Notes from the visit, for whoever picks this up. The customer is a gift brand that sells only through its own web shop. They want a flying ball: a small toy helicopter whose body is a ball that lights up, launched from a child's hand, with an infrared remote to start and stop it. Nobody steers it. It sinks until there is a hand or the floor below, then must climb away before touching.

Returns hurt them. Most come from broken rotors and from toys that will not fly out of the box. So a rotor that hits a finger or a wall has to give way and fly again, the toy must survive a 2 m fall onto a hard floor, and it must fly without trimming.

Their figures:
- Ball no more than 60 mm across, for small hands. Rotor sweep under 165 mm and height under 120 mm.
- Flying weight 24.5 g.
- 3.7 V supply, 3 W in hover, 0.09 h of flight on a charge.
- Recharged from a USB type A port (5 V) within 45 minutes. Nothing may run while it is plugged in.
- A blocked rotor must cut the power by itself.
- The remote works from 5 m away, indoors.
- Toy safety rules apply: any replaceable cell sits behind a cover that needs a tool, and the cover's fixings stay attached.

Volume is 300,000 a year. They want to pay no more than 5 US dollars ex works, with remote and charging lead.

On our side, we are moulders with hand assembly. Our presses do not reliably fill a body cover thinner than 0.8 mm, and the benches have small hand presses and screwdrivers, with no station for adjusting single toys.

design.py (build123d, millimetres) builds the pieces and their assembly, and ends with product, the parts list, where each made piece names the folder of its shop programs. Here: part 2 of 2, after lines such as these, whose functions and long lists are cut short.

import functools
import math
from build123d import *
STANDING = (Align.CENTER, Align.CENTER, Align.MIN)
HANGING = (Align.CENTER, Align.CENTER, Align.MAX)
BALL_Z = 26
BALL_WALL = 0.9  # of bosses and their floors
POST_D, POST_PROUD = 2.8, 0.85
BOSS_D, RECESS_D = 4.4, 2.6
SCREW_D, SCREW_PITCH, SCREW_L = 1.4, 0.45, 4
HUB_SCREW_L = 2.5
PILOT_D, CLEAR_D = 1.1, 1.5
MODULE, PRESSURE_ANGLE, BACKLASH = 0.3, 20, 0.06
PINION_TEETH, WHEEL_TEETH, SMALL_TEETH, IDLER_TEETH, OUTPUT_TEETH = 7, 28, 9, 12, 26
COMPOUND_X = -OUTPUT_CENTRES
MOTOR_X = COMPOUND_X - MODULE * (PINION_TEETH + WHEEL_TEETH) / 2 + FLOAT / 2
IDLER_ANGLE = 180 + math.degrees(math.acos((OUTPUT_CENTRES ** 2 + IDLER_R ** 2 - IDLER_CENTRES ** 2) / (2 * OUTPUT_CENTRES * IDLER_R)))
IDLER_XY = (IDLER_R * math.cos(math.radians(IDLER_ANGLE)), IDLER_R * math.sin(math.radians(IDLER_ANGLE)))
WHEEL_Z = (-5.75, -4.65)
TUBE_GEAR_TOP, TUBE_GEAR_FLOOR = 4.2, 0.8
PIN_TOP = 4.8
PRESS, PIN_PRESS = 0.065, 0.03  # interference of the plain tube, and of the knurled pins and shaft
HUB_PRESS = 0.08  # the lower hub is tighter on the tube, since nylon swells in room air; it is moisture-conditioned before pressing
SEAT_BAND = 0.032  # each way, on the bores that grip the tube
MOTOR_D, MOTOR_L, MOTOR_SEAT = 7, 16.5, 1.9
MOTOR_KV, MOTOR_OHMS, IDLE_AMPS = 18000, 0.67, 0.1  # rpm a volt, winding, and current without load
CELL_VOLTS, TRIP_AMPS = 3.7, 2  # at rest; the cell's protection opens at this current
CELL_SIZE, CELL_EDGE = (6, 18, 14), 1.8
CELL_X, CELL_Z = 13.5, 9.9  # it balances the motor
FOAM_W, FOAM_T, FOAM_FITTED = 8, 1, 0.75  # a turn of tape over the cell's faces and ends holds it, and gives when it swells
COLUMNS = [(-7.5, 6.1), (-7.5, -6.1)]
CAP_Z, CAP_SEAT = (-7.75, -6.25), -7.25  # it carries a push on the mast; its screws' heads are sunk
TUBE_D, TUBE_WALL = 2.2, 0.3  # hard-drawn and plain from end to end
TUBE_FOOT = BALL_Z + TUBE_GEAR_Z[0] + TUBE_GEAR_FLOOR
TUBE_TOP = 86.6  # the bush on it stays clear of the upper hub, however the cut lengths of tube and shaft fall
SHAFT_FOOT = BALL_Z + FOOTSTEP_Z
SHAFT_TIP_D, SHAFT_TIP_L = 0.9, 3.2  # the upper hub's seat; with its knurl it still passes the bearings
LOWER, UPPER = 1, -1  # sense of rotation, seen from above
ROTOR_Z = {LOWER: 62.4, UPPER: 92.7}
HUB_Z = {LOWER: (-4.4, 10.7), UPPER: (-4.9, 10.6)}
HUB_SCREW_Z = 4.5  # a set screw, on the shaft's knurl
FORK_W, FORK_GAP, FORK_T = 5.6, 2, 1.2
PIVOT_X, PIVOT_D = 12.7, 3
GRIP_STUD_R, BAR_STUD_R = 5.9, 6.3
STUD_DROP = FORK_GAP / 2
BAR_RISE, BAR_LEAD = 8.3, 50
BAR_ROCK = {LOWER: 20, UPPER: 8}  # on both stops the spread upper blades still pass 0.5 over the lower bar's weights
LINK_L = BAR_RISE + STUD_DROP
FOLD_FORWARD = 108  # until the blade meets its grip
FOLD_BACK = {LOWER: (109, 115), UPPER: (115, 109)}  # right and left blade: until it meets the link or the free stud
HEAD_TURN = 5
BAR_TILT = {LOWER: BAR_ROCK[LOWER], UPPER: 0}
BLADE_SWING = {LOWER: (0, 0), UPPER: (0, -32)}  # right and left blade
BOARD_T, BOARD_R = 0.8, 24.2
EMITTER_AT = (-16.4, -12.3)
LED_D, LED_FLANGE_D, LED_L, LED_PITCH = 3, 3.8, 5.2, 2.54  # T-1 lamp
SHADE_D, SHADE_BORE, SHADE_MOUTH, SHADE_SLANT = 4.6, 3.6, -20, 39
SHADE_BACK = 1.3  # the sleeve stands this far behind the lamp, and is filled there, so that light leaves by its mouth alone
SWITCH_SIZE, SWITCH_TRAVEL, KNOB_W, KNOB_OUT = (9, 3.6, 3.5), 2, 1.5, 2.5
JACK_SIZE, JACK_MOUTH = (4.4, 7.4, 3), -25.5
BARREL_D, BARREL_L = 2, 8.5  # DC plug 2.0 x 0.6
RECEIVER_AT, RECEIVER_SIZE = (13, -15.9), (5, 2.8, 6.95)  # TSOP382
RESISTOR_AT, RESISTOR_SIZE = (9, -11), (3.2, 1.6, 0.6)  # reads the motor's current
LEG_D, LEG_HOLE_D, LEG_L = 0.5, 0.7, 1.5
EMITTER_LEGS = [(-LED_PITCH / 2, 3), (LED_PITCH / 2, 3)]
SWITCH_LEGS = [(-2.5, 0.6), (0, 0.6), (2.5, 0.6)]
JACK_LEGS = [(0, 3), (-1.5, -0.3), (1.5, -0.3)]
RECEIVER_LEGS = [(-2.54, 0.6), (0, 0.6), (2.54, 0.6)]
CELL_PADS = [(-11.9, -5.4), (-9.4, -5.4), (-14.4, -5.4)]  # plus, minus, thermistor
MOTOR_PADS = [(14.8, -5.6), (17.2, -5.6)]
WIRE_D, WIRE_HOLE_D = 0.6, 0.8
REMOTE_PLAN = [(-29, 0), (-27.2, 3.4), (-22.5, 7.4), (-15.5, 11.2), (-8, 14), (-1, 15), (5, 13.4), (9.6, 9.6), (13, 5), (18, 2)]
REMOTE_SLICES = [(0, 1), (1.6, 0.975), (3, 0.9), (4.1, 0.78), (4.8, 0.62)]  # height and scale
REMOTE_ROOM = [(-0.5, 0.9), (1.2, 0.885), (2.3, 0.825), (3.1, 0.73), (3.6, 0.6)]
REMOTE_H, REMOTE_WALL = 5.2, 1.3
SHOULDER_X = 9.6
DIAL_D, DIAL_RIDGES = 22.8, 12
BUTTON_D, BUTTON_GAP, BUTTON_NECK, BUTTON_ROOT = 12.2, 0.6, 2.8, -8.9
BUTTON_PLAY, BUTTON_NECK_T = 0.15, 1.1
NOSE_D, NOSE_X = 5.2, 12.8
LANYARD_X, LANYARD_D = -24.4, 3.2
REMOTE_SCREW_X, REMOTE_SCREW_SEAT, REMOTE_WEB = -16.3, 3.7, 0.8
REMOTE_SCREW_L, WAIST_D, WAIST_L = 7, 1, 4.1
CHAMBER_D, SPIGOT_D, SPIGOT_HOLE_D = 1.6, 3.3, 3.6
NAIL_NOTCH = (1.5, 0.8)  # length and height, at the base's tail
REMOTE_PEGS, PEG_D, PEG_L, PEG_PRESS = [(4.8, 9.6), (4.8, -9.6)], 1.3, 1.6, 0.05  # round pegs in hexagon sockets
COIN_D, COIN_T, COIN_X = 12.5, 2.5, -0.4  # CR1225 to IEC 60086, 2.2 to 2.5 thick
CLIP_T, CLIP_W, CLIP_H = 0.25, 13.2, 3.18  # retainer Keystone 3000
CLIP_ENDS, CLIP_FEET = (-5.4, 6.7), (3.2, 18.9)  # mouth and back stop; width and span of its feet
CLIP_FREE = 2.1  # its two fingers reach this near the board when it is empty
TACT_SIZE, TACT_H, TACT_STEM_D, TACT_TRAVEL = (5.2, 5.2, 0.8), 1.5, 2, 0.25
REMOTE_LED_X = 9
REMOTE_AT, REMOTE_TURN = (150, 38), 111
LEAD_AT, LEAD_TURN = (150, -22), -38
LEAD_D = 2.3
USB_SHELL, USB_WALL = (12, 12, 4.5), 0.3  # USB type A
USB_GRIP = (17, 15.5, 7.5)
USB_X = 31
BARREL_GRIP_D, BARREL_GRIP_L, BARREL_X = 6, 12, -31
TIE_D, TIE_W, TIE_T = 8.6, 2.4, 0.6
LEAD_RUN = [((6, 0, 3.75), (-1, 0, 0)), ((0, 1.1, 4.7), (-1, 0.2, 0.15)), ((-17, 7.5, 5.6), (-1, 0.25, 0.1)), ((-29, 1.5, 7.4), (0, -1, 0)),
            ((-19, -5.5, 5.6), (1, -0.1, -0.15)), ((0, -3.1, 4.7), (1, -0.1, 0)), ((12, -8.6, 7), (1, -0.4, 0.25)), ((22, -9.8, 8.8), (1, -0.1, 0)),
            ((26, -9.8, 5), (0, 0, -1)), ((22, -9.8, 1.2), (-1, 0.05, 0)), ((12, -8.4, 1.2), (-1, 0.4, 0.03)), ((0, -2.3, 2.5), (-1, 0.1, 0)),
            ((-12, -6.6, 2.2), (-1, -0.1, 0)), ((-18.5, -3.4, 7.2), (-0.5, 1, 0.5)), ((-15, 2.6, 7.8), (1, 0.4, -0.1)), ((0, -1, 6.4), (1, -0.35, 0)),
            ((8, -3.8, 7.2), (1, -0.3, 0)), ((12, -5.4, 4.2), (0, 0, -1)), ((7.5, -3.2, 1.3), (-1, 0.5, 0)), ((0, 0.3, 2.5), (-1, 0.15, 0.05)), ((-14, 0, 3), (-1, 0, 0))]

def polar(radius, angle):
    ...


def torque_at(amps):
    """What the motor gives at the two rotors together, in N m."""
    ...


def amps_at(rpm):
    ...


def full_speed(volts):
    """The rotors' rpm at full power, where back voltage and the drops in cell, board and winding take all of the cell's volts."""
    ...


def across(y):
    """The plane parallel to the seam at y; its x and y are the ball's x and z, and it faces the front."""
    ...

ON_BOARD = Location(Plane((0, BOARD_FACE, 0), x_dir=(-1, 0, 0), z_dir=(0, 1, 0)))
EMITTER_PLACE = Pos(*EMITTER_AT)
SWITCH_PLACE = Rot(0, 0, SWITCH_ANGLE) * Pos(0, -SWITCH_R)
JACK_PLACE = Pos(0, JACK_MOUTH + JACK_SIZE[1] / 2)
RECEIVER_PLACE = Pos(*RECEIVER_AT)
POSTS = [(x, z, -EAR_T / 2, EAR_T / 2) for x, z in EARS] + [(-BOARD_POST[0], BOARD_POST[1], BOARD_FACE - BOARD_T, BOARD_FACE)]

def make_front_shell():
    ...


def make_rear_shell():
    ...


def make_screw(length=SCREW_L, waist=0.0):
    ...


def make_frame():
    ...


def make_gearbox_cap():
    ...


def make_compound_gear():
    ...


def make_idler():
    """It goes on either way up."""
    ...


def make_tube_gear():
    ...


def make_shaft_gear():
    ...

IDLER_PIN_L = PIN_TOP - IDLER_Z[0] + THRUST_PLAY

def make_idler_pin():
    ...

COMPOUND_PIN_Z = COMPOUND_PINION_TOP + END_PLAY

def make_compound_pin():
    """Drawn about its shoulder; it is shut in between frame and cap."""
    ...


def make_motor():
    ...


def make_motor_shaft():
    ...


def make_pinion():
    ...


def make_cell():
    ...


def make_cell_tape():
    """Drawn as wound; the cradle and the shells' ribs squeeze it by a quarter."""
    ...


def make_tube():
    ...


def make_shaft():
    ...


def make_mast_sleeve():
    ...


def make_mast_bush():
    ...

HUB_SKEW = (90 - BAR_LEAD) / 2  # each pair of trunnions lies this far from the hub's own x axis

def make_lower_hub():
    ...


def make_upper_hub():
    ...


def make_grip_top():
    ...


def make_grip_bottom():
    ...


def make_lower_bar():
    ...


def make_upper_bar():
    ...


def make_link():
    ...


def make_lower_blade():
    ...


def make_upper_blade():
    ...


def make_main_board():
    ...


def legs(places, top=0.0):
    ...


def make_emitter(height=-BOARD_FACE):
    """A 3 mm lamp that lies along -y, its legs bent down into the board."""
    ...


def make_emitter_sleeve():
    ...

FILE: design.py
def make_emitter_seal():
    with BuildPart() as seal:
        Cylinder(SHADE_BORE / 2, SHADE_BACK, align=HANGING)
        with Locations(*[(x, 0) for x, y in EMITTER_LEGS]):
            Hole(LEG_D / 2 - 0.02)
    return seal.part


def make_switch():
    with BuildPart() as case:
        Box(*SWITCH_SIZE, align=STANDING)
        add(legs(SWITCH_LEGS))
        with Locations((0, 0, SWITCH_SIZE[2] / 2)):
            Box(KNOB_W + 2 + SWITCH_TRAVEL, 1.6, KNOB_W + 0.5, mode=Mode.SUBTRACT)
            Box(KNOB_W + SWITCH_TRAVEL + 0.2, SWITCH_SIZE[1], KNOB_W + 0.1, align=(Align.CENTER, Align.MAX, Align.CENTER), mode=Mode.SUBTRACT)
    return case.part


def make_switch_knob():
    with BuildPart() as knob:
        with Locations((0, 0, SWITCH_SIZE[2] / 2)):
            Box(KNOB_W + 2, 1.5, KNOB_W + 0.4)
            Box(KNOB_W, SWITCH_SIZE[1] / 2 + KNOB_OUT, KNOB_W, align=(Align.CENTER, Align.MAX, Align.CENTER))
    return knob.part


def make_jack():
    with BuildPart() as jack:
        Box(*JACK_SIZE, align=STANDING)
        add(legs(JACK_LEGS))
        with BuildSketch(Plane.XZ.offset(JACK_SIZE[1] / 2)):
            with Locations((0, JACK_SIZE[2] / 2)):
                Circle(BARREL_D / 2 + 0.05)
                Circle(0.25, mode=Mode.SUBTRACT)
        extrude(amount=1 - JACK_SIZE[1], mode=Mode.SUBTRACT)
    return jack.part


def make_receiver():
    with BuildPart() as receiver:
        Box(*RECEIVER_SIZE, align=STANDING)
        with Locations((0, -RECEIVER_SIZE[1] / 2, RECEIVER_SIZE[2] - 2.4)):
            Sphere(1.9)
        add(legs(RECEIVER_LEGS, 0.5))
    return receiver.part


def make_current_resistor():
    with BuildPart() as resistor:
        Box(*RESISTOR_SIZE, align=STANDING)
    return resistor.part


# ============================================================ Remote

def pebble(slices, front):
    """The teardrop body through level slices, cut off at x = front."""
    outline = [(x, -y) for x, y in REMOTE_PLAN[:0:-1]] + REMOTE_PLAN
    with BuildPart() as body:
        for z, k in slices:
            with BuildSketch(Plane.XY.offset(z)):
                with BuildLine():
                    points = [(k * x, k * y) for x, y in outline]
                    add(Edge.make_spline(points, parameters=list(range(len(points)))))
                    Line(points[-1], points[0])
                make_face()
        loft()
        split(bisect_by=Plane.YZ.offset(front), keep=Keep.BOTTOM)
    return body.part


@functools.cache
def remote_skin():
    """The outside of either half, drawn as the upper one."""
    with BuildPart() as dial:
        with BuildSketch():
            Circle(DIAL_D / 2)
        extrude(amount=REMOTE_H, taper=2)
        fillet(dial.edges().sort_by(Axis.Z)[-1], 0.8)
    with BuildPart() as nose:
        with BuildSketch(Plane.YZ.offset(SHOULDER_X)):
            Circle(NOSE_D / 2)
        extrude(amount=NOSE_X - SHOULDER_X)
        split(bisect_by=Plane.XY)
    with BuildPart() as skin:
        add(pebble(REMOTE_SLICES, SHOULDER_X + 1))
        split(bisect_by=Plane((SHOULDER_X, 0, 0), z_dir=(1, 0, 0.05)), keep=Keep.BOTTOM)
        add(dial.part)
        add(nose.part)
    return skin.part


@functools.cache
def remote_room():
    with BuildPart() as room:
        add(pebble(REMOTE_ROOM, SHOULDER_X))
        split(bisect_by=Plane((SHOULDER_X - REMOTE_WALL, 0, 0), z_dir=(1, 0, 0.05)), keep=Keep.BOTTOM)
        split(bisect_by=Plane((LANYARD_X + LANYARD_D, 0, 0), z_dir=(1, 0, -0.05)))
        with BuildSketch():
            Circle(DIAL_D / 2 - REMOTE_WALL + 0.1)
        extrude(amount=REMOTE_H - REMOTE_WALL + 0.1, taper=2)
    return room.part


def emitter_seat():
    with BuildPart() as seat:
        with Locations(Pos(REMOTE_LED_X, 0) * Rot(0, 90, 0)):
            Cylinder(LED_D / 2 + 0.1, NOSE_X - REMOTE_LED_X, align=STANDING)
            Cylinder(LED_FLANGE_D / 2 + 0.1, 1.3, align=STANDING)
    return seat.part


def remote_recess():
    with BuildPart() as recess:
        with Locations((REMOTE_SCREW_X, 0, REMOTE_SCREW_SEAT)):
            Cone(RECESS_D / 2, RECESS_D / 2 + 0.1, REMOTE_H, align=STANDING)
    return recess.part


@functools.cache
def remote_half():
    with BuildPart() as half:
        add(remote_skin())
        add(remote_room(), mode=Mode.SUBTRACT)
        add(emitter_seat(), mode=Mode.SUBTRACT)
        with Locations((LANYARD_X, 0)):
            Cone(LANYARD_D / 2, LANYARD_D / 2 + 0.1, REMOTE_H, align=STANDING, mode=Mode.SUBTRACT)
    return half.part


REMOTE_BOARD_Z = -BOARD_T / 2
PLUNGER_Z = BOARD_T / 2 + TACT_H + BUTTON_PLAY


def button_slit():
    with BuildPart() as slit:
        with BuildSketch(Plane.XY.offset(REMOTE_H - 2)):
            Circle(BUTTON_D / 2 + BUTTON_GAP)
            Rectangle(-BUTTON_ROOT, BUTTON_NECK + 2 * BUTTON_GAP, align=(Align.MAX, Align.CENTER))
            Circle(BUTTON_D / 2, mode=Mode.SUBTRACT)
            Rectangle(1 - BUTTON_ROOT, BUTTON_NECK, align=(Align.MAX, Align.CENTER), mode=Mode.SUBTRACT)
        extrude(amount=3)
    return slit.part


def neck_relief():
    """Thins the button's neck from below, so that it bends within its strength."""
    with BuildPart() as relief:
        with Locations((BUTTON_ROOT, 0, REMOTE_H - BUTTON_NECK_T)):
            Box(-BUTTON_ROOT - BUTTON_D / 2 + 0.4, BUTTON_NECK + BUTTON_GAP, 1, align=(Align.MIN, Align.CENTER, Align.MAX))
    return relief.part


def remote_posts(posts):
    """Posts (x, y, diameter, height of the free end) that hang from the wall of a half."""
    with BuildPart() as hanging:
        for x, y, d, z in posts:
            with Locations((x, y, z)):
                Cone(d / 2, d / 2 + 0.07, REMOTE_H - 0.6 - z, align=STANDING)
        add(pebble([(z - 0.4, k - 0.02) for z, k in REMOTE_SLICES], SHOULDER_X), mode=Mode.INTERSECT)
    return hanging.part


@functools.cache
def make_remote_top():
    face = BOARD_T / 2
    with BuildPart() as top:
        add(remote_half())
        add(remote_posts([(REMOTE_SCREW_X, 0, BOSS_D, face), (0, 0, 2, PLUNGER_Z), *[(x, y, 2.4, face) for x, y in REMOTE_PEGS]]))
        with Locations(*[(x, y, face) for x, y in REMOTE_PEGS]):
            Cylinder(PEG_D / 2, BOARD_T + PEG_L, align=HANGING)
        chamfer(top.edges().group_by(Axis.Z)[0], 0.2)
        with Locations((REMOTE_SCREW_X, 0)):
            Cylinder(PILOT_D / 2, REMOTE_SCREW_L - REMOTE_SCREW_SEAT + 0.5, align=STANDING, mode=Mode.SUBTRACT)
        with BuildSketch(Plane.XY.offset(REMOTE_H)):  # ridges round the button
            with PolarLocations(9, DIAL_RIDGES, 180 / DIAL_RIDGES + 15):
                SlotOverall(2.4, 0.8)
            with Locations((-9, 0)):
                Rectangle(4, 3, mode=Mode.SUBTRACT)
        extrude(amount=0.15)
        add(button_slit(), mode=Mode.SUBTRACT)
        add(neck_relief(), mode=Mode.SUBTRACT)
    return top.part


def nail_notch():
    with BuildPart() as notch:
        with Locations((REMOTE_PLAN[0][0] + NAIL_NOTCH[0], 0)):
            Box(2 * NAIL_NOTCH[0], 10, NAIL_NOTCH[1], align=(Align.MAX, Align.CENTER, Align.MIN))
    return notch.part


def screw_chamber():
    with BuildPart() as chamber:
        with Locations((REMOTE_SCREW_X, 0, -BOARD_T / 2)):
            Cone(CHAMBER_D / 2 + 0.04, CHAMBER_D / 2, REMOTE_SCREW_SEAT - REMOTE_WEB + BOARD_T / 2, align=STANDING)
            Cylinder(PILOT_D / 2, REMOTE_SCREW_SEAT + BOARD_T / 2, align=STANDING)
    return chamber.part


@functools.cache
def make_remote_base():
    """Drawn with its outside up, like the top."""
    face = BOARD_T / 2
    with BuildPart() as base:
        add(remote_half())
        cell_stop = (COIN_X - COIN_D / 2 - 1.1, 0, 1.4, face + 0.6)  # closes the retainer's mouth
        add(remote_posts([(REMOTE_SCREW_X, 0, BOSS_D, face), cell_stop, *[(x, y, 3.3, face) for x, y in REMOTE_PEGS]]))
        with Locations((REMOTE_SCREW_X, 0)):  # the screw's boss passes through the board
            Cylinder(SPIGOT_D / 2, BOARD_T)
        with BuildSketch(Plane.XY.offset(face)):
            with Locations(*REMOTE_PEGS):
                RegularPolygon((PEG_D - PEG_PRESS) / 2, 6, major_radius=False)
        extrude(amount=PEG_L + 0.3, mode=Mode.SUBTRACT)
        add(remote_recess(), mode=Mode.SUBTRACT)
        add(screw_chamber(), mode=Mode.SUBTRACT)
        add(nail_notch(), mode=Mode.SUBTRACT)
    return base.part


def remote_board_outline():
    with BuildSketch() as outline:
        Polygon((-19.2, 4), (-19.2, -4), (-8, -11.8), (-1, -12.8), (4, -11.8), (7.9, -9), (7.9, 9), (4, 11.8), (-1, 12.8), (-8, 11.8), align=None)
        fillet(outline.vertices(), 1)
    return outline.sketch


def make_remote_board():
    with BuildPart() as board:
        with BuildSketch():
            add(remote_board_outline())
            with Locations((REMOTE_SCREW_X, 0)):
                Circle(SPIGOT_HOLE_D / 2, mode=Mode.SUBTRACT)
            with Locations(*REMOTE_PEGS):
                Circle(CLEAR_D / 2, mode=Mode.SUBTRACT)
        extrude(amount=BOARD_T)
    return board.part


def make_remote_emitter():
    """A 3 mm lamp along +x whose legs lie on the board's pads."""
    with BuildPart() as lamp:
        with BuildSketch(Plane.YZ):
            Circle(LED_D / 2)
        extrude(amount=LED_L)
        fillet(lamp.edges().sort_by(Axis.X)[-1], LED_D / 2 - 0.1)
        with Locations(Plane.YZ):
            Cylinder(LED_FLANGE_D / 2, 1, align=STANDING)
        with Locations(*[(0, y, BOARD_T / 2) for y in (-LED_PITCH / 2, LED_PITCH / 2)]):
            Box(3.6, LEG_D, LEG_D, align=(Align.MAX, Align.CENTER, Align.MIN))
    return lamp.part


def make_push_switch():
    with BuildPart() as switch:
        Box(*TACT_SIZE, align=STANDING)
        with GridLocations(5.6, 3.7, 2, 2):
            Box(1, 0.6, 0.2, align=STANDING)
        with Locations((0, 0, TACT_SIZE[2] / 2 - TACT_TRAVEL)):
            Cylinder(TACT_STEM_D / 2 + 0.03, TACT_H, align=STANDING, mode=Mode.SUBTRACT)
    return switch.part


def make_push_stem():
    with BuildPart() as stem:
        with Locations((0, 0, TACT_H)):
            Cylinder(TACT_STEM_D / 2, TACT_H - TACT_SIZE[2] / 2, align=HANGING)
    return stem.part


def make_coin_cell():
    with BuildPart() as cell:
        Cylinder(COIN_D / 2, COIN_T, align=HANGING)
        fillet(cell.edges().sort_by(Axis.Z)[0], 0.4)
    return cell.part


def make_cell_clip():
    """It hangs under the board, and the cell slides in from -x."""
    half, (mouth, back), (foot_w, span) = CLIP_W / 2, CLIP_ENDS, CLIP_FEET
    fingers = [(0, 2), (0, -2)]
    with BuildPart() as clip:
        with BuildSketch(Plane.XY.offset(-CLIP_H)):
            Polygon((mouth, half - 1.3), (mouth + 1.3, half), (3.4, half), (back - 0.7, 4), (back, 4), (back, 0), (mouth, 0), align=None)
            mirror(about=Plane.XZ)
            with Locations(*fingers):
                Rectangle(6.4, 2.4, mode=Mode.SUBTRACT)
        extrude(amount=CLIP_T)
        with BuildSketch(Plane.YZ):  # sides and feet
            Polygon((half - CLIP_T, -CLIP_H), (half, -CLIP_H), (half, -CLIP_T), (span / 2, -CLIP_T), (span / 2, 0), (half - CLIP_T, 0), align=None)
            mirror(about=Plane.YZ)
        extrude(amount=foot_w / 2, both=True)
        with Locations((back, 0, -CLIP_H)):
            Box(CLIP_T, 8, CLIP_H - 1, align=(Align.MAX, Align.CENTER, Align.MIN))
        for x, y in fingers:
            with BuildSketch(across(y)):
                Polygon((-3.2, -CLIP_H), (2, -CLIP_FREE - CLIP_T), (2.8, -CLIP_FREE - 2 * CLIP_T), (2.8, -CLIP_FREE - CLIP_T), (2, -CLIP_FREE), (-3.2, CLIP_T - CLIP_H), align=None)
            extrude(amount=0.8, both=True)
    return clip.part


# ============================================================ Charging lead

def make_usb_grip():
    length, width, height = USB_GRIP
    with BuildPart() as grip:
        with BuildSketch() as plan:
            Polygon((0, -width / 2), (0, width / 2), (-11, width / 2), (-14, 5), (-length, 3.6), (-length, -3.6), (-14, -5), (-11, -width / 2), align=None)
            fillet(plan.vertices(), 1.2)
        extrude(amount=height / 2, both=True)
        fillet(grip.edges().filter_by(Plane.XY), 1)
        with BuildSketch(Plane.YZ):  # flutes along its sides
            with GridLocations(width, 1.8, 2, 3):
                Circle(0.45)
        extrude(amount=-length, mode=Mode.SUBTRACT)
        with Locations(Plane.YZ.offset(-length)):  # tapered strain relief
            Cone(1.9, 3.3, 8, align=HANGING)
        for k in range(3):  # its slots lie crosswise in turn
            with BuildSketch(Plane.YZ.offset(-length - 1 - 2.2 * k).rotated((90 * k, 0, 0))):
                Circle(4)
                Circle(LEAD_D / 2 + 0.4, mode=Mode.SUBTRACT)
                Rectangle(8, 1.2, mode=Mode.SUBTRACT)
            extrude(amount=-0.9, mode=Mode.SUBTRACT)
    return grip.part


def make_usb_shell():
    length, width, height = USB_SHELL
    with BuildPart() as shell:
        with BuildSketch(Plane.YZ):
            RectangleRounded(width, height, 0.5)
            RectangleRounded(width - 2 * USB_WALL, height - 2 * USB_WALL, 0.2, mode=Mode.SUBTRACT)
        extrude(amount=length)
        with Locations((length - 6.2, 3, 0), (length - 6.2, -3, 0)):
            Box(2, 2.4, height, mode=Mode.SUBTRACT)
        with Locations((2.3, 0, height / 2 + 0.6)):  # the dimple that stakes the insulator
            Sphere(1, mode=Mode.SUBTRACT)
    return shell.part


def make_usb_insulator():
    length, width, height = USB_SHELL
    with BuildPart() as insulator:
        with BuildSketch(Plane.YZ):
            RectangleRounded(width - 2 * USB_WALL, height - 2 * USB_WALL, 0.2)
        extrude(amount=length - 0.2)
        with Locations((length, 0)):
            Box(8.7, width, height, align=(Align.MAX, Align.CENTER, Align.MIN), mode=Mode.SUBTRACT)
    return insulator.part


def make_barrel_grip():
    with BuildPart() as grip:
        with Locations(Plane.YZ):
            Cylinder(BARREL_GRIP_D / 2, BARREL_GRIP_L, align=STANDING)
        fillet(grip.edges().filter_by(GeomType.CIRCLE), 0.8)
        with Locations(Plane.YZ.offset(BARREL_GRIP_L)):
            Cone(2, 1.6, 5, align=STANDING)
            with Locations((0, 0, 1.4), (0, 0, 3.2)):
                Cylinder(2.4, 0.9)
    return grip.part


def make_twist_tie():
    with BuildPart() as tie:
        with BuildSketch(Plane.YZ):
            Circle(TIE_D / 2)
            Circle(TIE_D / 2 - TIE_T, mode=Mode.SUBTRACT)
        extrude(amount=TIE_W / 2, both=True)
        with Locations(Plane.YZ):  # the line between its two turns
            Torus(TIE_D / 2, TIE_T / 3, mode=Mode.SUBTRACT)
    return tie.part


def make_barrel():
    with BuildPart() as barrel:
        with Locations(Plane.YZ):
            Cylinder(BARREL_D / 2, BARREL_L, align=HANGING)
        chamfer(barrel.edges().sort_by(Axis.X)[0], 0.25)
        with Locations(Plane.YZ.offset(-2)):
            Cylinder(0.3, BARREL_L, align=HANGING, mode=Mode.SUBTRACT)
        with Locations(Plane.YZ.offset(1.5 - BARREL_L)):  # the groove for the jack's spring
            Torus(BARREL_D / 2 + 0.25, 0.4, mode=Mode.SUBTRACT)
    return barrel.part


# ============================================================ Places

BALL = Pos(0, 0, BALL_Z)
BOARD = BALL * ON_BOARD
REMOTE = Pos(*REMOTE_AT, REMOTE_H) * Rot(0, 0, REMOTE_TURN)
LEAD = Pos(*LEAD_AT) * Rot(0, 0, LEAD_TURN)


def at(place, *xyz):
    return list((place * Pos(*xyz)).position)


def way(place, *xyz):
    return list((place * Pos(*xyz)).position - place.position)


def meshed(teeth, mate_teeth, mate_turn, toward):
    """The turn of a gear that stands in the direction toward from its mate."""
    return toward + 180 + 180 / teeth - (mate_turn - toward) * mate_teeth / teeth


class Head:
    """Where the pieces of one rotor head stand."""

    def __init__(self, hand):
        self.hand = hand
        self.centre = Pos(0, 0, ROTOR_Z[hand]) * Rot(0, 0, HEAD_TURN)
        self.hub = self.centre * Rot(0, 0, -hand * HUB_SKEW)
        self.bar = self.centre * Pos(0, 0, BAR_RISE) * Rot(0, 0, hand * BAR_LEAD) * Rot(0, -BAR_TILT[hand], 0)
        self.bar_stud = Vector(at(self.bar, *polar(-BAR_STUD_R, 90 - hand * BAR_LEAD)))
        self.feather = min((k / 50 for k in range(-1000, 1001)), key=lambda a: abs((self.bar_stud - self.stud_at(a)).length - LINK_L))
        self.grip = self.centre * Rot(self.feather, 0, 0)
        self.grip_stud = self.stud_at(self.feather)
        self.pivots = [self.grip * Rot(0, 0, turn) * Pos(PIVOT_X, 0) for turn in (0, 180)]
        self.blades = [pivot * Rot(0, 0, swing) for pivot, swing in zip(self.pivots, BLADE_SWING[hand])]
        along = (self.bar_stud - self.grip_stud).normalized()
        self.link = Location(Plane(self.grip_stud, x_dir=along, z_dir=along.cross(Vector(way(self.centre, 1, 0, 0)))))

    def stud_at(self, feather):
        """The grip's front stud, which carries the link."""
        return Vector(at(self.centre * Rot(feather, 0, 0), 0, -GRIP_STUD_R, -STUD_DROP))


if __name__ == "__main__":
    lower, upper = Head(LOWER), Head(UPPER)
    heads = {"lower": lower, "upper": upper}
    screw, link, grip_top, grip_bottom = make_screw(), make_link(), make_grip_top(), make_grip_bottom()
    lower_blade, upper_blade = make_lower_blade(), make_upper_blade()
    idler_turn = meshed(IDLER_TEETH, SMALL_TEETH, 0, math.degrees(math.atan2(IDLER_XY[1], IDLER_XY[0] - COMPOUND_X)))
    motor = BALL * Pos(MOTOR_X, 0, MOTOR_SEAT)
    shade = BALL * Pos(-EMITTER_AT[0], 0, EMITTER_AT[1] + SHADE_BACK)
    usb = LEAD * Pos(USB_X, 0, USB_GRIP[2] / 2)
    barrel = LEAD * Pos(BARREL_X, 0, BARREL_GRIP_D / 2)
    assembly = Compound(children=[
        BALL * make_front_shell(),  # Front shell-1
        BALL * make_rear_shell(),  # Rear shell-1
        *[BALL * Pos(x, face + POST_PROUD + BALL_WALL, z) * Rot(-90, 0, 0) * screw for x, z, seat, face in POSTS],  # Shell screw
        BALL * make_frame(),  # Frame-1
        BALL * make_gearbox_cap(),  # Gearbox cap-1
        *[BALL * Pos(x, y, CAP_SEAT) * Rot(180, 0, 0) * screw for x, y in COLUMNS],  # Cap screw
        motor * make_motor(),  # Motor-1
        motor * make_motor_shaft(),  # Motor shaft-1
        BALL * Pos(MOTOR_X, 0, WHEEL_Z[0] - 0.1) * Rot(0, 0, meshed(PINION_TEETH, WHEEL_TEETH, 0, 180)) * make_pinion(),  # Pinion-1
        BALL * Pos(COMPOUND_X, 0) * make_compound_gear(),  # Compound gear-1
        BALL * Pos(COMPOUND_X, 0, COMPOUND_PIN_Z) * make_compound_pin(),  # Compound pin-1
        BALL * Pos(*IDLER_XY) * Rot(0, 0, idler_turn) * make_idler(),  # Idler gear-1
        BALL * Pos(*IDLER_XY, PIN_TOP - IDLER_PIN_L) * make_idler_pin(),  # Idler pin-1
        BALL * Rot(0, 0, meshed(OUTPUT_TEETH, SMALL_TEETH, 0, 0)) * make_shaft_gear(),  # Shaft gear-1
        BALL * Rot(0, 0, meshed(OUTPUT_TEETH, IDLER_TEETH, idler_turn, IDLER_ANGLE + 180)) * make_tube_gear(),  # Tube gear-1
        Pos(0, 0, TUBE_FOOT) * make_tube(),  # Mast tube-1
        Pos(0, 0, SHAFT_FOOT) * make_shaft(),  # Inner shaft-1
        Pos(0, 0, ROTOR_Z[LOWER] + HUB_Z[LOWER][1]) * make_mast_sleeve(),  # Mast sleeve-1
        Pos(0, 0, TUBE_TOP) * make_mast_bush(),  # Mast bush-1
        lower.hub * make_lower_hub(),  # Lower hub-1
        upper.hub * make_upper_hub(),  # Upper hub-1
        upper.hub * Pos(-SHAFT_TIP_D / 2 - HUB_SCREW_L, 0, HUB_SCREW_Z) * Rot(0, -90, 0) * make_screw(HUB_SCREW_L),  # Hub screw-1
        *[head.grip * grip_bottom for head in (lower, upper)],  # Grip bottom
        *[head.grip * grip_top for head in (lower, upper)],  # Grip top
        *[pivot * Pos(0, 0, FORK_GAP / 2 + FORK_T) * screw for pivot in lower.pivots + upper.pivots],  # Grip screw
        *[place * lower_blade for place in lower.blades],  # Lower rotor blade
        *[place * upper_blade for place in upper.blades],  # Upper rotor blade
        lower.bar * make_lower_bar(),  # Lower stabilizer bar-1
        upper.bar * make_upper_bar(),  # Upper stabilizer bar-1
        *[head.link * link for head in (lower, upper)],  # Link
        BALL * Pos(CELL_X, 0, CELL_Z) * make_cell(),  # Battery-1
        BALL * Pos(CELL_X, 0, CELL_Z) * make_cell_tape(),  # Cell tape-1
        BOARD * Pos(0, 0, -BOARD_T) * make_main_board(),  # Main board-1
        BOARD * EMITTER_PLACE * make_emitter(),  # Infrared emitter-1
        shade * make_emitter_sleeve(),  # Emitter sleeve-1
        shade * make_emitter_seal(),  # Emitter seal-1
        BOARD * SWITCH_PLACE * make_switch(),  # Power switch-1
        BOARD * SWITCH_PLACE * Pos(-SWITCH_TRAVEL / 2, 0) * make_switch_knob(),  # Switch knob-1
        BOARD * JACK_PLACE * make_jack(),  # Charging jack-1
        BOARD * RECEIVER_PLACE * make_receiver(),  # Infrared receiver-1
        BOARD * Pos(*RESISTOR_AT) * make_current_resistor(),  # Current resistor-1
        REMOTE * make_remote_top(),  # Remote top-1
        REMOTE * Rot(180, 0, 0) * make_remote_base(),  # Remote base-1
        REMOTE * Pos(0, 0, REMOTE_BOARD_Z) * make_remote_board(),  # Remote board-1
        REMOTE * Pos(0, 0, BOARD_T / 2) * make_push_switch(),  # Push switch-1
        REMOTE * Pos(0, 0, BOARD_T / 2) * make_push_stem(),  # Push stem-1
        REMOTE * Pos(REMOTE_LED_X, 0) * make_remote_emitter(),  # Remote emitter-1
        REMOTE * Pos(COIN_X, 0, REMOTE_BOARD_Z) * make_coin_cell(),  # Coin cell-1
        REMOTE * Pos(COIN_X, 0, REMOTE_BOARD_Z) * make_cell_clip(),  # Cell clip-1
        REMOTE * Pos(REMOTE_SCREW_X, 0, -REMOTE_SCREW_SEAT) * Rot(180, 0, 0) * make_screw(REMOTE_SCREW_L, WAIST_L),  # Remote screw-1
        usb * make_usb_grip(),  # USB plug-1
        usb * make_usb_shell(),  # USB shell-1
        usb * make_usb_insulator(),  # USB insulator-1
        barrel * make_barrel_grip(),  # Barrel plug-1
        barrel * make_barrel(),  # Barrel-1
        LEAD * Pos(0, -1, TIE_D / 2) * make_twist_tie(),  # Twist tie-1
    ])

    def made(folder, material, finish, **more):
        return {"folder": folder, "material": material, "finish": finish, **more}

    def bought(name, material, finish, grams, **more):
        return {"bought": name, "material": material, "finish": finish, "grams": grams, **more}

    def tapping(length, finish, waist=0.0):
        thread = {"male": True, "d": SCREW_D, "pitch": -SCREW_PITCH, "from": [0, 0, -waist], "to": [0, 0, -length]}
        name = f"thread-forming pan head screw {SCREW_D} x {length}" + (", captive, with waisted shank" if waist else "")
        return bought(name, "steel", finish, 0.02 + 0.01 * length, threads=[thread])

    def hinge(name, on, place, axis=(0, 0, 1), **more):
        return {"name": name, "type": "hinge", "on": on, "moves": name, "at": at(place, 0, 0, 0), "axis": way(place, *axis), **more}

    def put(*copies, side=None, travel=0):
        return {"put": list(copies), **({"from": side, "travel": travel} if side else {})}

    def lead(colour, *points):
        """A wire inside the ball, through (point, direction) pairs about its centre."""
        return {"d": WIRE_D, "finish": f"{colour} plastic", "through": [["ball", at(BALL, *p), list(d)] for p, d in points]}

    UP, DOWN, REAR, FRONT = [0, 0, 1], [0, 0, -1], [0, 1, 0], [0, -1, 0]
    BLACK, WHITE, YELLOW, POM = "black plastic", "white plastic", "#ffe414 plastic", "acetal (POM)"
    MOTOR = f"coreless DC motor 7 x 16.5 mm (716), 3.7 V, {MOTOR_OHMS} ohm, {MOTOR_KV} rpm/V"
    SWITCH = "slide switch SPDT, right-angle, 9 x 3.6 x 3.5, 6 V 0.3 A"
    TACT = "tactile switch 5.2 x 5.2 x 1.5, 50 mA"
    LAMP = "LED 3 mm, 940 nm, 1.3 V 0.03 W"
    LEAD_NAME = "USB type A to DC 2.0 x 0.6 charging lead, 5 V"

    bodies = {
        "ball": ["Front shell-1", "Rear shell-1", "Frame-1"],
        "motor": ["Motor shaft-1", "Pinion-1"],
        "compound gear": ["Compound gear-1"],
        "idler": ["Idler gear-1"],
        "lower rotor": ["Tube gear-1", "Mast tube-1", "Lower hub-1", "Mast sleeve-1", "Mast bush-1"],  # the bush is free to turn
        "upper rotor": ["Shaft gear-1", "Inner shaft-1", "Upper hub-1", "Hub screw-1"],
        "switch": ["Switch knob-1"],
        "remote key": ["Push stem-1"],
    }
    joints = [
        hinge("upper rotor", "ball", upper.centre),
        hinge("lower rotor", "ball", lower.centre),
        hinge("compound gear", "ball", BALL * Pos(COMPOUND_X, 0)),
        hinge("idler", "ball", BALL * Pos(*IDLER_XY)),
        hinge("motor", "ball", motor),
        {"name": "switch", "type": "slide", "on": "ball", "moves": "switch", "at": at(BOARD * SWITCH_PLACE, 0, 0, SWITCH_SIZE[2] / 2),
         "axis": way(BOARD * SWITCH_PLACE, 1, 0, 0), "range": [0, SWITCH_TRAVEL], "holds_by": ["Switch knob-1", "Power switch-1"]},
        {"name": "remote key", "type": "slide", "on": "ball", "moves": "remote key", "at": at(REMOTE, 0, 0, BOARD_T), "axis": DOWN,
         "range": [0, TACT_TRAVEL], "holds_by": ["Push stem-1", "Push switch-1"]},
    ]
    loops, stops, head_groups, head_steps = [], [], [], {}
    for n, (name, head) in enumerate(heads.items()):
        title, tilt = name.capitalize(), BAR_TILT[head.hand]
        bar, grip, rotor, tie = f"{name} bar", f"{name} grip", f"{name} rotor", f"{name} link"
        bar_copy, hub_copy = f"{title} stabilizer bar-1", f"{title} hub-1"
        screws = [f"Grip screw-{2 * n + k}" for k in (1, 2)]
        blades = [f"{title} rotor blade-{k}" for k in (1, 2)]
        bodies[bar], bodies[tie] = [bar_copy], [f"Link-{n + 1}"]
        bodies[grip] = [f"Grip bottom-{n + 1}", f"Grip top-{n + 1}", *screws]
        rock = [-BAR_ROCK[head.hand] - tilt, BAR_ROCK[head.hand] - tilt]
        joints += [hinge(bar, rotor, head.bar, (0, -1, 0), range=rock, holds_by="load"), hinge(grip, rotor, head.grip, (1, 0, 0))]
        stops += [{"joint": bar, "at": end, "between": [bar_copy, hub_copy]} for end in rock]
        for k in (0, 1):
            blade, swing = f"{name} blade {k + 1}", BLADE_SWING[head.hand][k]
            bodies[blade] = [blades[k]]
            fold = sorted((head.hand * FOLD_FORWARD - swing, -head.hand * FOLD_BACK[head.hand][k] - swing))
            joints.append(hinge(blade, grip, head.pivots[k], range=fold, holds_by="load", **({"after": {bar: -tilt}} if tilt else {})))
        joints.append({"name": tie, "type": "ball", "on": bar, "moves": tie, "at": list(head.bar_stud), "axis": way(head.link, 1, 0, 0)})
        loops.append({"between": [tie, grip], "type": "ball", "at": list(head.grip_stud)})
        square = way(head.grip, 0, 0, 1)
        head_groups.append({"group": f"{name} head", "steps": [
            put(f"Grip bottom-{n + 1}"), put(hub_copy, side=UP, travel=10), put(*blades, side=square, travel=8),
            put(f"Grip top-{n + 1}", side=UP, travel=16), put(*screws, side=square, travel=6)]})
        level = {"turn": {"at": at(head.bar, 0, 0, 0), "axis": way(head.bar, 0, 1, 0), "angle": tilt}} if tilt else {}
        # The bar snaps over its trunnions, and the link over its two balls.
        head_steps[name] = [put(bar_copy, side=UP, travel=36) | level, put(f"Link-{n + 1}", side=way(head.centre, 0, -1, 0), travel=4)]

    # Supply: the cell gives 3.7 V through its red and black leads to the main board: 0.9 A in hover and 1.5 A at most in a climb. A stall
    # would draw 3 A; the cell's protection opens at 2. The slide switch works a main MOSFET, which feeds the motor and, with 50 mA at most,
    # the controller, the lights and the infrared pair; with the lights dimmed in flight, these take 27 mA. A second MOSFET pulses the motor
    # through the red and white leads, and a resistor reads the motor's current.
    # The jack brings 5 V, 0.15 A to the charger, ahead of the main MOSFET, and its break contact shuts that: nothing runs while the plug is in.
    # The cell is of the kind that takes a 2C charge, in half an hour. Its thermistor, on the yellow lead, holds the charger off outside the
    # cell's rated temperatures. The remote takes 15 mA from its 3 V coin cell.
    # Hovering, the soft start and the cut-offs for a rubbing rotor and a flat cell are left to the controller's program
    cell_end, cell_tabs, motor_top = CELL_SIZE[1] / 2, CELL_Z - FOAM_W / 2 - 1, MOTOR_SEAT + MOTOR_L

    cables = [
        lead("red", ((CELL_X - 0.2, cell_end, cell_tabs), REAR), ((10.8, cell_end + 4.4, 4.2), (-1, 0, -0.5)), ((8.3, 11.4, -1.6), (0, -0.4, -1)),
             ((11, 5, CELL_PADS[0][1]), (0.45, -1, -0.1)), (at(ON_BOARD, *CELL_PADS[0]), FRONT)),
        lead("black", ((CELL_X + 0.8, cell_end, cell_tabs), REAR), ((10.6, cell_end + 5.6, 4.4), (-1, 0, -0.4)), ((7.2, 10, -2.6), (0, -0.6, -1)),
             ((9, 4, CELL_PADS[1][1]), (0.25, -1, -0.1)), (at(ON_BOARD, *CELL_PADS[1]), FRONT)),
        lead("#ffe414", ((CELL_X + 1.6, cell_end, cell_tabs), REAR), ((CELL_X + 2.4, cell_end + 3.2, 1.7), DOWN),
             ((15.6, 5, CELL_PADS[2][1] + 0.4), (-0.1, -1, 0)), (at(ON_BOARD, *CELL_PADS[2]), FRONT)),
        *[lead(colour, ((MOTOR_X + dx, -0.6, motor_top), UP), ((MOTOR_X + dx, 2.8, motor_top + 3), REAR), ((MOTOR_X + dx, 6.6, motor_top - 1), (0, 0.1, -1)),
               ((MOTOR_X + dx - 2.6, 8, 3), (-0.25, 0, -1)), ((0.5 - pad[0], 4.6, pad[1] + 1.6), (-0.25, -1, -0.8)), (at(ON_BOARD, *pad), FRONT))
          for colour, dx, pad in zip(("red", "white"), (0.9, -0.6), MOTOR_PADS)],
        {"d": LEAD_D, "finish": YELLOW, "through": [["ball", at(LEAD, *p), way(LEAD, *d)] for p, d in LEAD_RUN]},
    ]

    product = {
        "name": "Flying ball toy helicopter with infrared remote",
        "yearly": 300000,
        "pieces": {
            "Front shell": made("front_shell", "PP", "clear"),  # clarified grade, as the rear shell
            "Rear shell": made("rear_shell", "PP", "clear"),
            "Frame": made("frame", POM, BLACK),
            "Gearbox cap": made("gearbox_cap", POM, BLACK),
            "Compound gear": made("compound_gear", "PA6", WHITE),
            "Idler gear": made("idler_gear", "PA6", WHITE),
            "Tube gear": made("tube_gear", POM, WHITE),
            "Shaft gear": made("shaft_gear", POM, WHITE),
            "Compound pin": made("compound_pin", "stainless steel 304", "stainless steel"),
            "Idler pin": made("idler_pin", "stainless steel 304", "stainless steel"),
            "Mast tube": made("mast_tube", "stainless steel 304", "stainless steel"),  # hard-drawn, not annealed
            "Inner shaft": made("inner_shaft", "stainless steel 420", "stainless steel"),
            "Mast sleeve": made("mast_sleeve", POM, BLACK),
            "Mast bush": made("mast_bush", "brass C260", "brass"),
            "Lower hub": made("lower_hub", "PA6", BLACK),
            "Upper hub": made("upper_hub", "PA6", BLACK),
            "Grip bottom": made("grip_bottom", "ABS", BLACK),
            "Grip top": made("grip_top", "ABS", BLACK),
            "Lower rotor blade": made("lower_blade", "PP", WHITE),
            "Upper rotor blade": made("upper_blade", "PP", WHITE),
            "Lower stabilizer bar": made("lower_bar", "PP", BLACK),
            "Upper stabilizer bar": made("upper_bar", "PP", BLACK),
            "Link": made("link", "PA6", BLACK),
            "Main board": made("main_board", "FR4", "green"),
            "Emitter sleeve": made("emitter_sleeve", "silicone", "black rubber"),
            "Remote top": made("remote_top", "ABS", YELLOW),
            "Remote base": made("remote_base", "ABS", YELLOW),
            "Remote board": made("remote_board", "FR4", "green"),
            "Shell screw": tapping(SCREW_L, "nickel"),
            "Cap screw": tapping(SCREW_L, "nickel"),
            "Grip screw": tapping(SCREW_L, "blackened steel"),
            "Remote screw": tapping(REMOTE_SCREW_L, "nickel", WAIST_L),
            "Hub screw": tapping(HUB_SCREW_L, "blackened steel"),
            "Motor": bought(MOTOR, "steel", "nickel", 2.7),
            "Motor shaft": bought(MOTOR, "steel", "steel", 0.1),
            "Pinion": bought(f"motor pinion, {PINION_TEETH} teeth, module {MODULE}", POM, "#e8e0c0 plastic", 0.02),
            "Battery": bought(f"lithium polymer pouch cell {CELL_VOLTS} V 0.075 Ah 20C, with protection circuit that trips at {TRIP_AMPS} A and thermistor", "lithium polymer", "aluminium", 2.3),
            "Cell tape": bought(f"self-adhesive foam tape {FOAM_W} x {FOAM_T}", "foam", WHITE, 0.03),
            "Emitter seal": bought("black neutral-curing (alkoxy) silicone sealant, one drop", "silicone", "black rubber", 0.01),
            "Infrared emitter": bought(LAMP, "epoxy", "clear", 0.1),
            "Infrared receiver": bought("infrared receiver module, 38 kHz, 2.5 to 5.5 V", "epoxy", BLACK, 0.2),
            "Current resistor": bought("metal strip chip resistor 0.02 ohm, 3.2 x 1.6", "epoxy", BLACK, 0.01),
            "Power switch": bought(SWITCH, "steel", "nickel", 0.2),
            "Switch knob": bought(SWITCH, POM, BLACK, 0.03),
            "Charging jack": bought("DC jack 2.0 x 0.6 with break contact, 12 V 1 A", "PA6", BLACK, 0.2),
            "Remote emitter": bought(LAMP, "epoxy", "clear", 0.1),
            "Push switch": bought(TACT, "steel", "nickel", 0.05),
            "Push stem": bought(TACT, "brass", "brass", 0.01),
            "Coin cell": bought("coin cell CR1225, 3 V", "steel", "nickel", 0.9),
            "Cell clip": bought("surface-mount battery clip for 12 mm coin cells, Keystone 3000", "phosphor bronze", "nickel", 0.4, flexible=True),
            "USB plug": bought(LEAD_NAME, "PVC", YELLOW, 2.5),
            "USB shell": bought(LEAD_NAME, "steel", "nickel", 0.9),
            "USB insulator": bought(LEAD_NAME, "PA6", WHITE, 0.4),
            "Barrel plug": bought(LEAD_NAME, "PVC", YELLOW, 0.6),
            "Barrel": bought(LEAD_NAME, "brass", "nickel", 0.2),
            "Twist tie": bought("plastic-coated twist tie, 2 mm", "PVC", WHITE, 0.05),
        },
        "bodies": bodies,
        "joins": [
            ["Pinion-1", "Motor shaft-1", "press"], ["Motor-1", "Frame-1", "press"],
            ["Compound pin-1", "Frame-1", "press"], ["Idler pin-1", "Frame-1", "press"],
            ["Tube gear-1", "Mast tube-1", "press"], ["Lower hub-1", "Mast tube-1", "press"],
            ["Shaft gear-1", "Inner shaft-1", "press"], ["Upper hub-1", "Inner shaft-1", "press"],
            ["Emitter sleeve-1", "Infrared emitter-1", "press"], ["Emitter seal-1", "Emitter sleeve-1", "glue"], ["Cell tape-1", "Battery-1", "glue"],
            *[[f"{part}-1", "Main board-1", "solder"] for part in ("Infrared emitter", "Infrared receiver", "Current resistor", "Power switch", "Charging jack")],
            *[[f"{part}-1", "Remote board-1", "solder"] for part in ("Remote emitter", "Push switch", "Cell clip")],
            ["Coin cell-1", "Cell clip-1", "clamp"], ["Remote base-1", "Remote top-1", "press"],
        ],
        # The core pins of the tube's two seats are fitted to the first shots, and these bores are gauged.
        "tolerances": {
            "Tube gear": {"features": [{"at": [0, 0, TUBE_GEAR_TOP - 1], "d": TUBE_D - PRESS, "size": [-SEAT_BAND, SEAT_BAND]}]},
            "Lower hub": {"features": [{"at": [0, 0, HUB_Z[LOWER][1] - 1], "d": TUBE_D - HUB_PRESS, "size": [-SEAT_BAND, SEAT_BAND]}]},
        },
        "joints": joints,
        "loops": loops,
        "stops": stops,
        "couples": [
            {"follows": "compound gear", "drive": "upper rotor", "ratio": -OUTPUT_TEETH / SMALL_TEETH, "between": ["Compound gear-1", "Shaft gear-1"]},
            {"follows": "motor", "drive": "compound gear", "ratio": -WHEEL_TEETH / PINION_TEETH, "between": ["Pinion-1", "Compound gear-1"]},
            {"follows": "idler", "drive": "compound gear", "ratio": -SMALL_TEETH / IDLER_TEETH, "between": ["Idler gear-1", "Compound gear-1"]},
            {"follows": "lower rotor", "drive": "idler", "ratio": -IDLER_TEETH / OUTPUT_TEETH, "between": ["Tube gear-1", "Idler gear-1"]},
        ],
        # One motor turns both rotors; the torques are those of the two together. With the cell's sag counted, full power at 3.7 V gives
        # 3400 rpm at 1.23 A and lifts 1.27 times the weight (1.53 times at 4.2 V, 1.17 times with the winding 65 K warmer); it hovers down to 3.16 V.
        "drives": [{"joint": "upper rotor", "by": ["Motor-1", "Motor shaft-1"], "rated": round(torque_at(amps_at(full_speed(CELL_VOLTS))), 4),
                    "peak": round(torque_at(TRIP_AMPS), 4), "speed": 6 * full_speed(CELL_VOLTS)}],
        "balances": True,
        "stands": False,  # it is launched from the hand, and then hangs under its rotors
        "cables": cables,
        "beside": ["Remote base-1", "Remote top-1", "Remote board-1", "Remote emitter-1", "Push switch-1", "Push stem-1", "Coin cell-1", "Cell clip-1", "Remote screw-1",
                   "USB plug-1", "USB shell-1", "USB insulator-1", "Barrel plug-1", "Barrel-1", "Twist tie-1"],
        # Motor, pins and both hubs are pressed in while the gearbox is open: the anvil stands under the tube's gear, then under the shaft's foot.
        # The compound gear is turned into mesh last, and greased with the others. The five leads are soldered before the ball is closed.
        "order": [
            {"group": "tube", "steps": [put("Tube gear-1"), put("Mast tube-1", side=UP, travel=6)]},
            {"group": "shaft", "steps": [put("Shaft gear-1"), put("Inner shaft-1", side=UP, travel=9)]},
            {"group": "motor", "steps": [put("Motor-1", "Motor shaft-1"), put("Pinion-1", side=DOWN, travel=6)]},
            *head_groups,
            {"group": "board", "steps": [
                put("Main board-1"), put("Current resistor-1", "Infrared emitter-1", "Infrared receiver-1", "Charging jack-1", side=REAR, travel=5),
                put("Power switch-1", "Switch knob-1", side=REAR, travel=5), put("Emitter sleeve-1", side=DOWN, travel=10),
                {"put": ["Emitter seal-1"], "in_place": "poured"}]},
            {"group": "cell", "steps": [put("Battery-1"), {"put": ["Cell tape-1"], "in_place": "wound"}]},
            {"group": "drive", "steps": [
                put("Frame-1"), put("@motor", side=UP, travel=22), put("Compound pin-1", side=DOWN, travel=14), put("@tube", side=DOWN, travel=70),
                put("Idler gear-1", side=DOWN, travel=10), put("Idler pin-1", side=DOWN, travel=12),
                put("@lower head", side=UP, travel=32), put("Mast sleeve-1", side=UP, travel=16), put("Mast bush-1", side=UP, travel=4), *head_steps["lower"],
                put("@shaft", side=DOWN, travel=85),
                put("@upper head", side=UP, travel=14), put("Hub screw-1", side=way(upper.hub, -1, 0, 0), travel=4), *head_steps["upper"],
                put("Compound gear-1", side=DOWN, travel=10), put("Gearbox cap-1", side=DOWN, travel=5), put("Cap screw-1", "Cap screw-2", side=DOWN, travel=6),
                put("@cell", side=REAR, travel=16)]},
            {"group": "remote board", "steps": [
                put("Remote board-1"), put("Remote emitter-1", side=UP, travel=5), put("Push switch-1", "Push stem-1", side=UP, travel=5), put("Cell clip-1", side=DOWN, travel=5),
                put("Coin cell-1", side=way(REMOTE, -1, 0, 0), travel=30)]},
            {"group": "remote", "steps": [
                put("Remote top-1"), put("@remote board", side=DOWN, travel=8), put("Remote base-1", side=DOWN, travel=8), put("Remote screw-1", side=DOWN, travel=10)]},
            put("Front shell-1"), put("@board", side=REAR, travel=10), put("@drive", side=REAR, travel=50),
            put("Rear shell-1", side=REAR, travel=15), put(*[f"Shell screw-{k + 1}" for k in range(len(POSTS))], side=REAR, travel=28),
            put("@remote", side=UP, travel=15), put("USB plug-1", "USB shell-1", "USB insulator-1", "Barrel plug-1", "Barrel-1", side=UP, travel=10),
            {"put": ["Twist tie-1"], "in_place": "tied"},
        ],
        "show": [
            {"move": {"switch": SWITCH_TRAVEL}, "seconds": 0.4},
            {"light": True, "seconds": 0.4},
            {"move": {"upper rotor": -360, "lower bar": -BAR_TILT[LOWER], "upper blade 2": -BLADE_SWING[UPPER][1]}, "seconds": 1.4},
            {"move": {"upper rotor": -1080, "lower bar": -BAR_TILT[LOWER] - 12, "upper bar": 7}, "seconds": 1.3, "steady": True},
            {"move": {"upper rotor": -1800, "lower bar": -BAR_TILT[LOWER] + 10, "upper bar": -7}, "seconds": 1.3, "steady": True},
            {"move": {"upper rotor": -2520, "lower bar": -BAR_TILT[LOWER], "upper bar": 0}, "seconds": 1.3, "steady": True},
        ],
        "spec": {"grams": 24.5, "volts": CELL_VOLTS, "watts": 3, "run_hours": 0.09, "use": "toy"},
    }
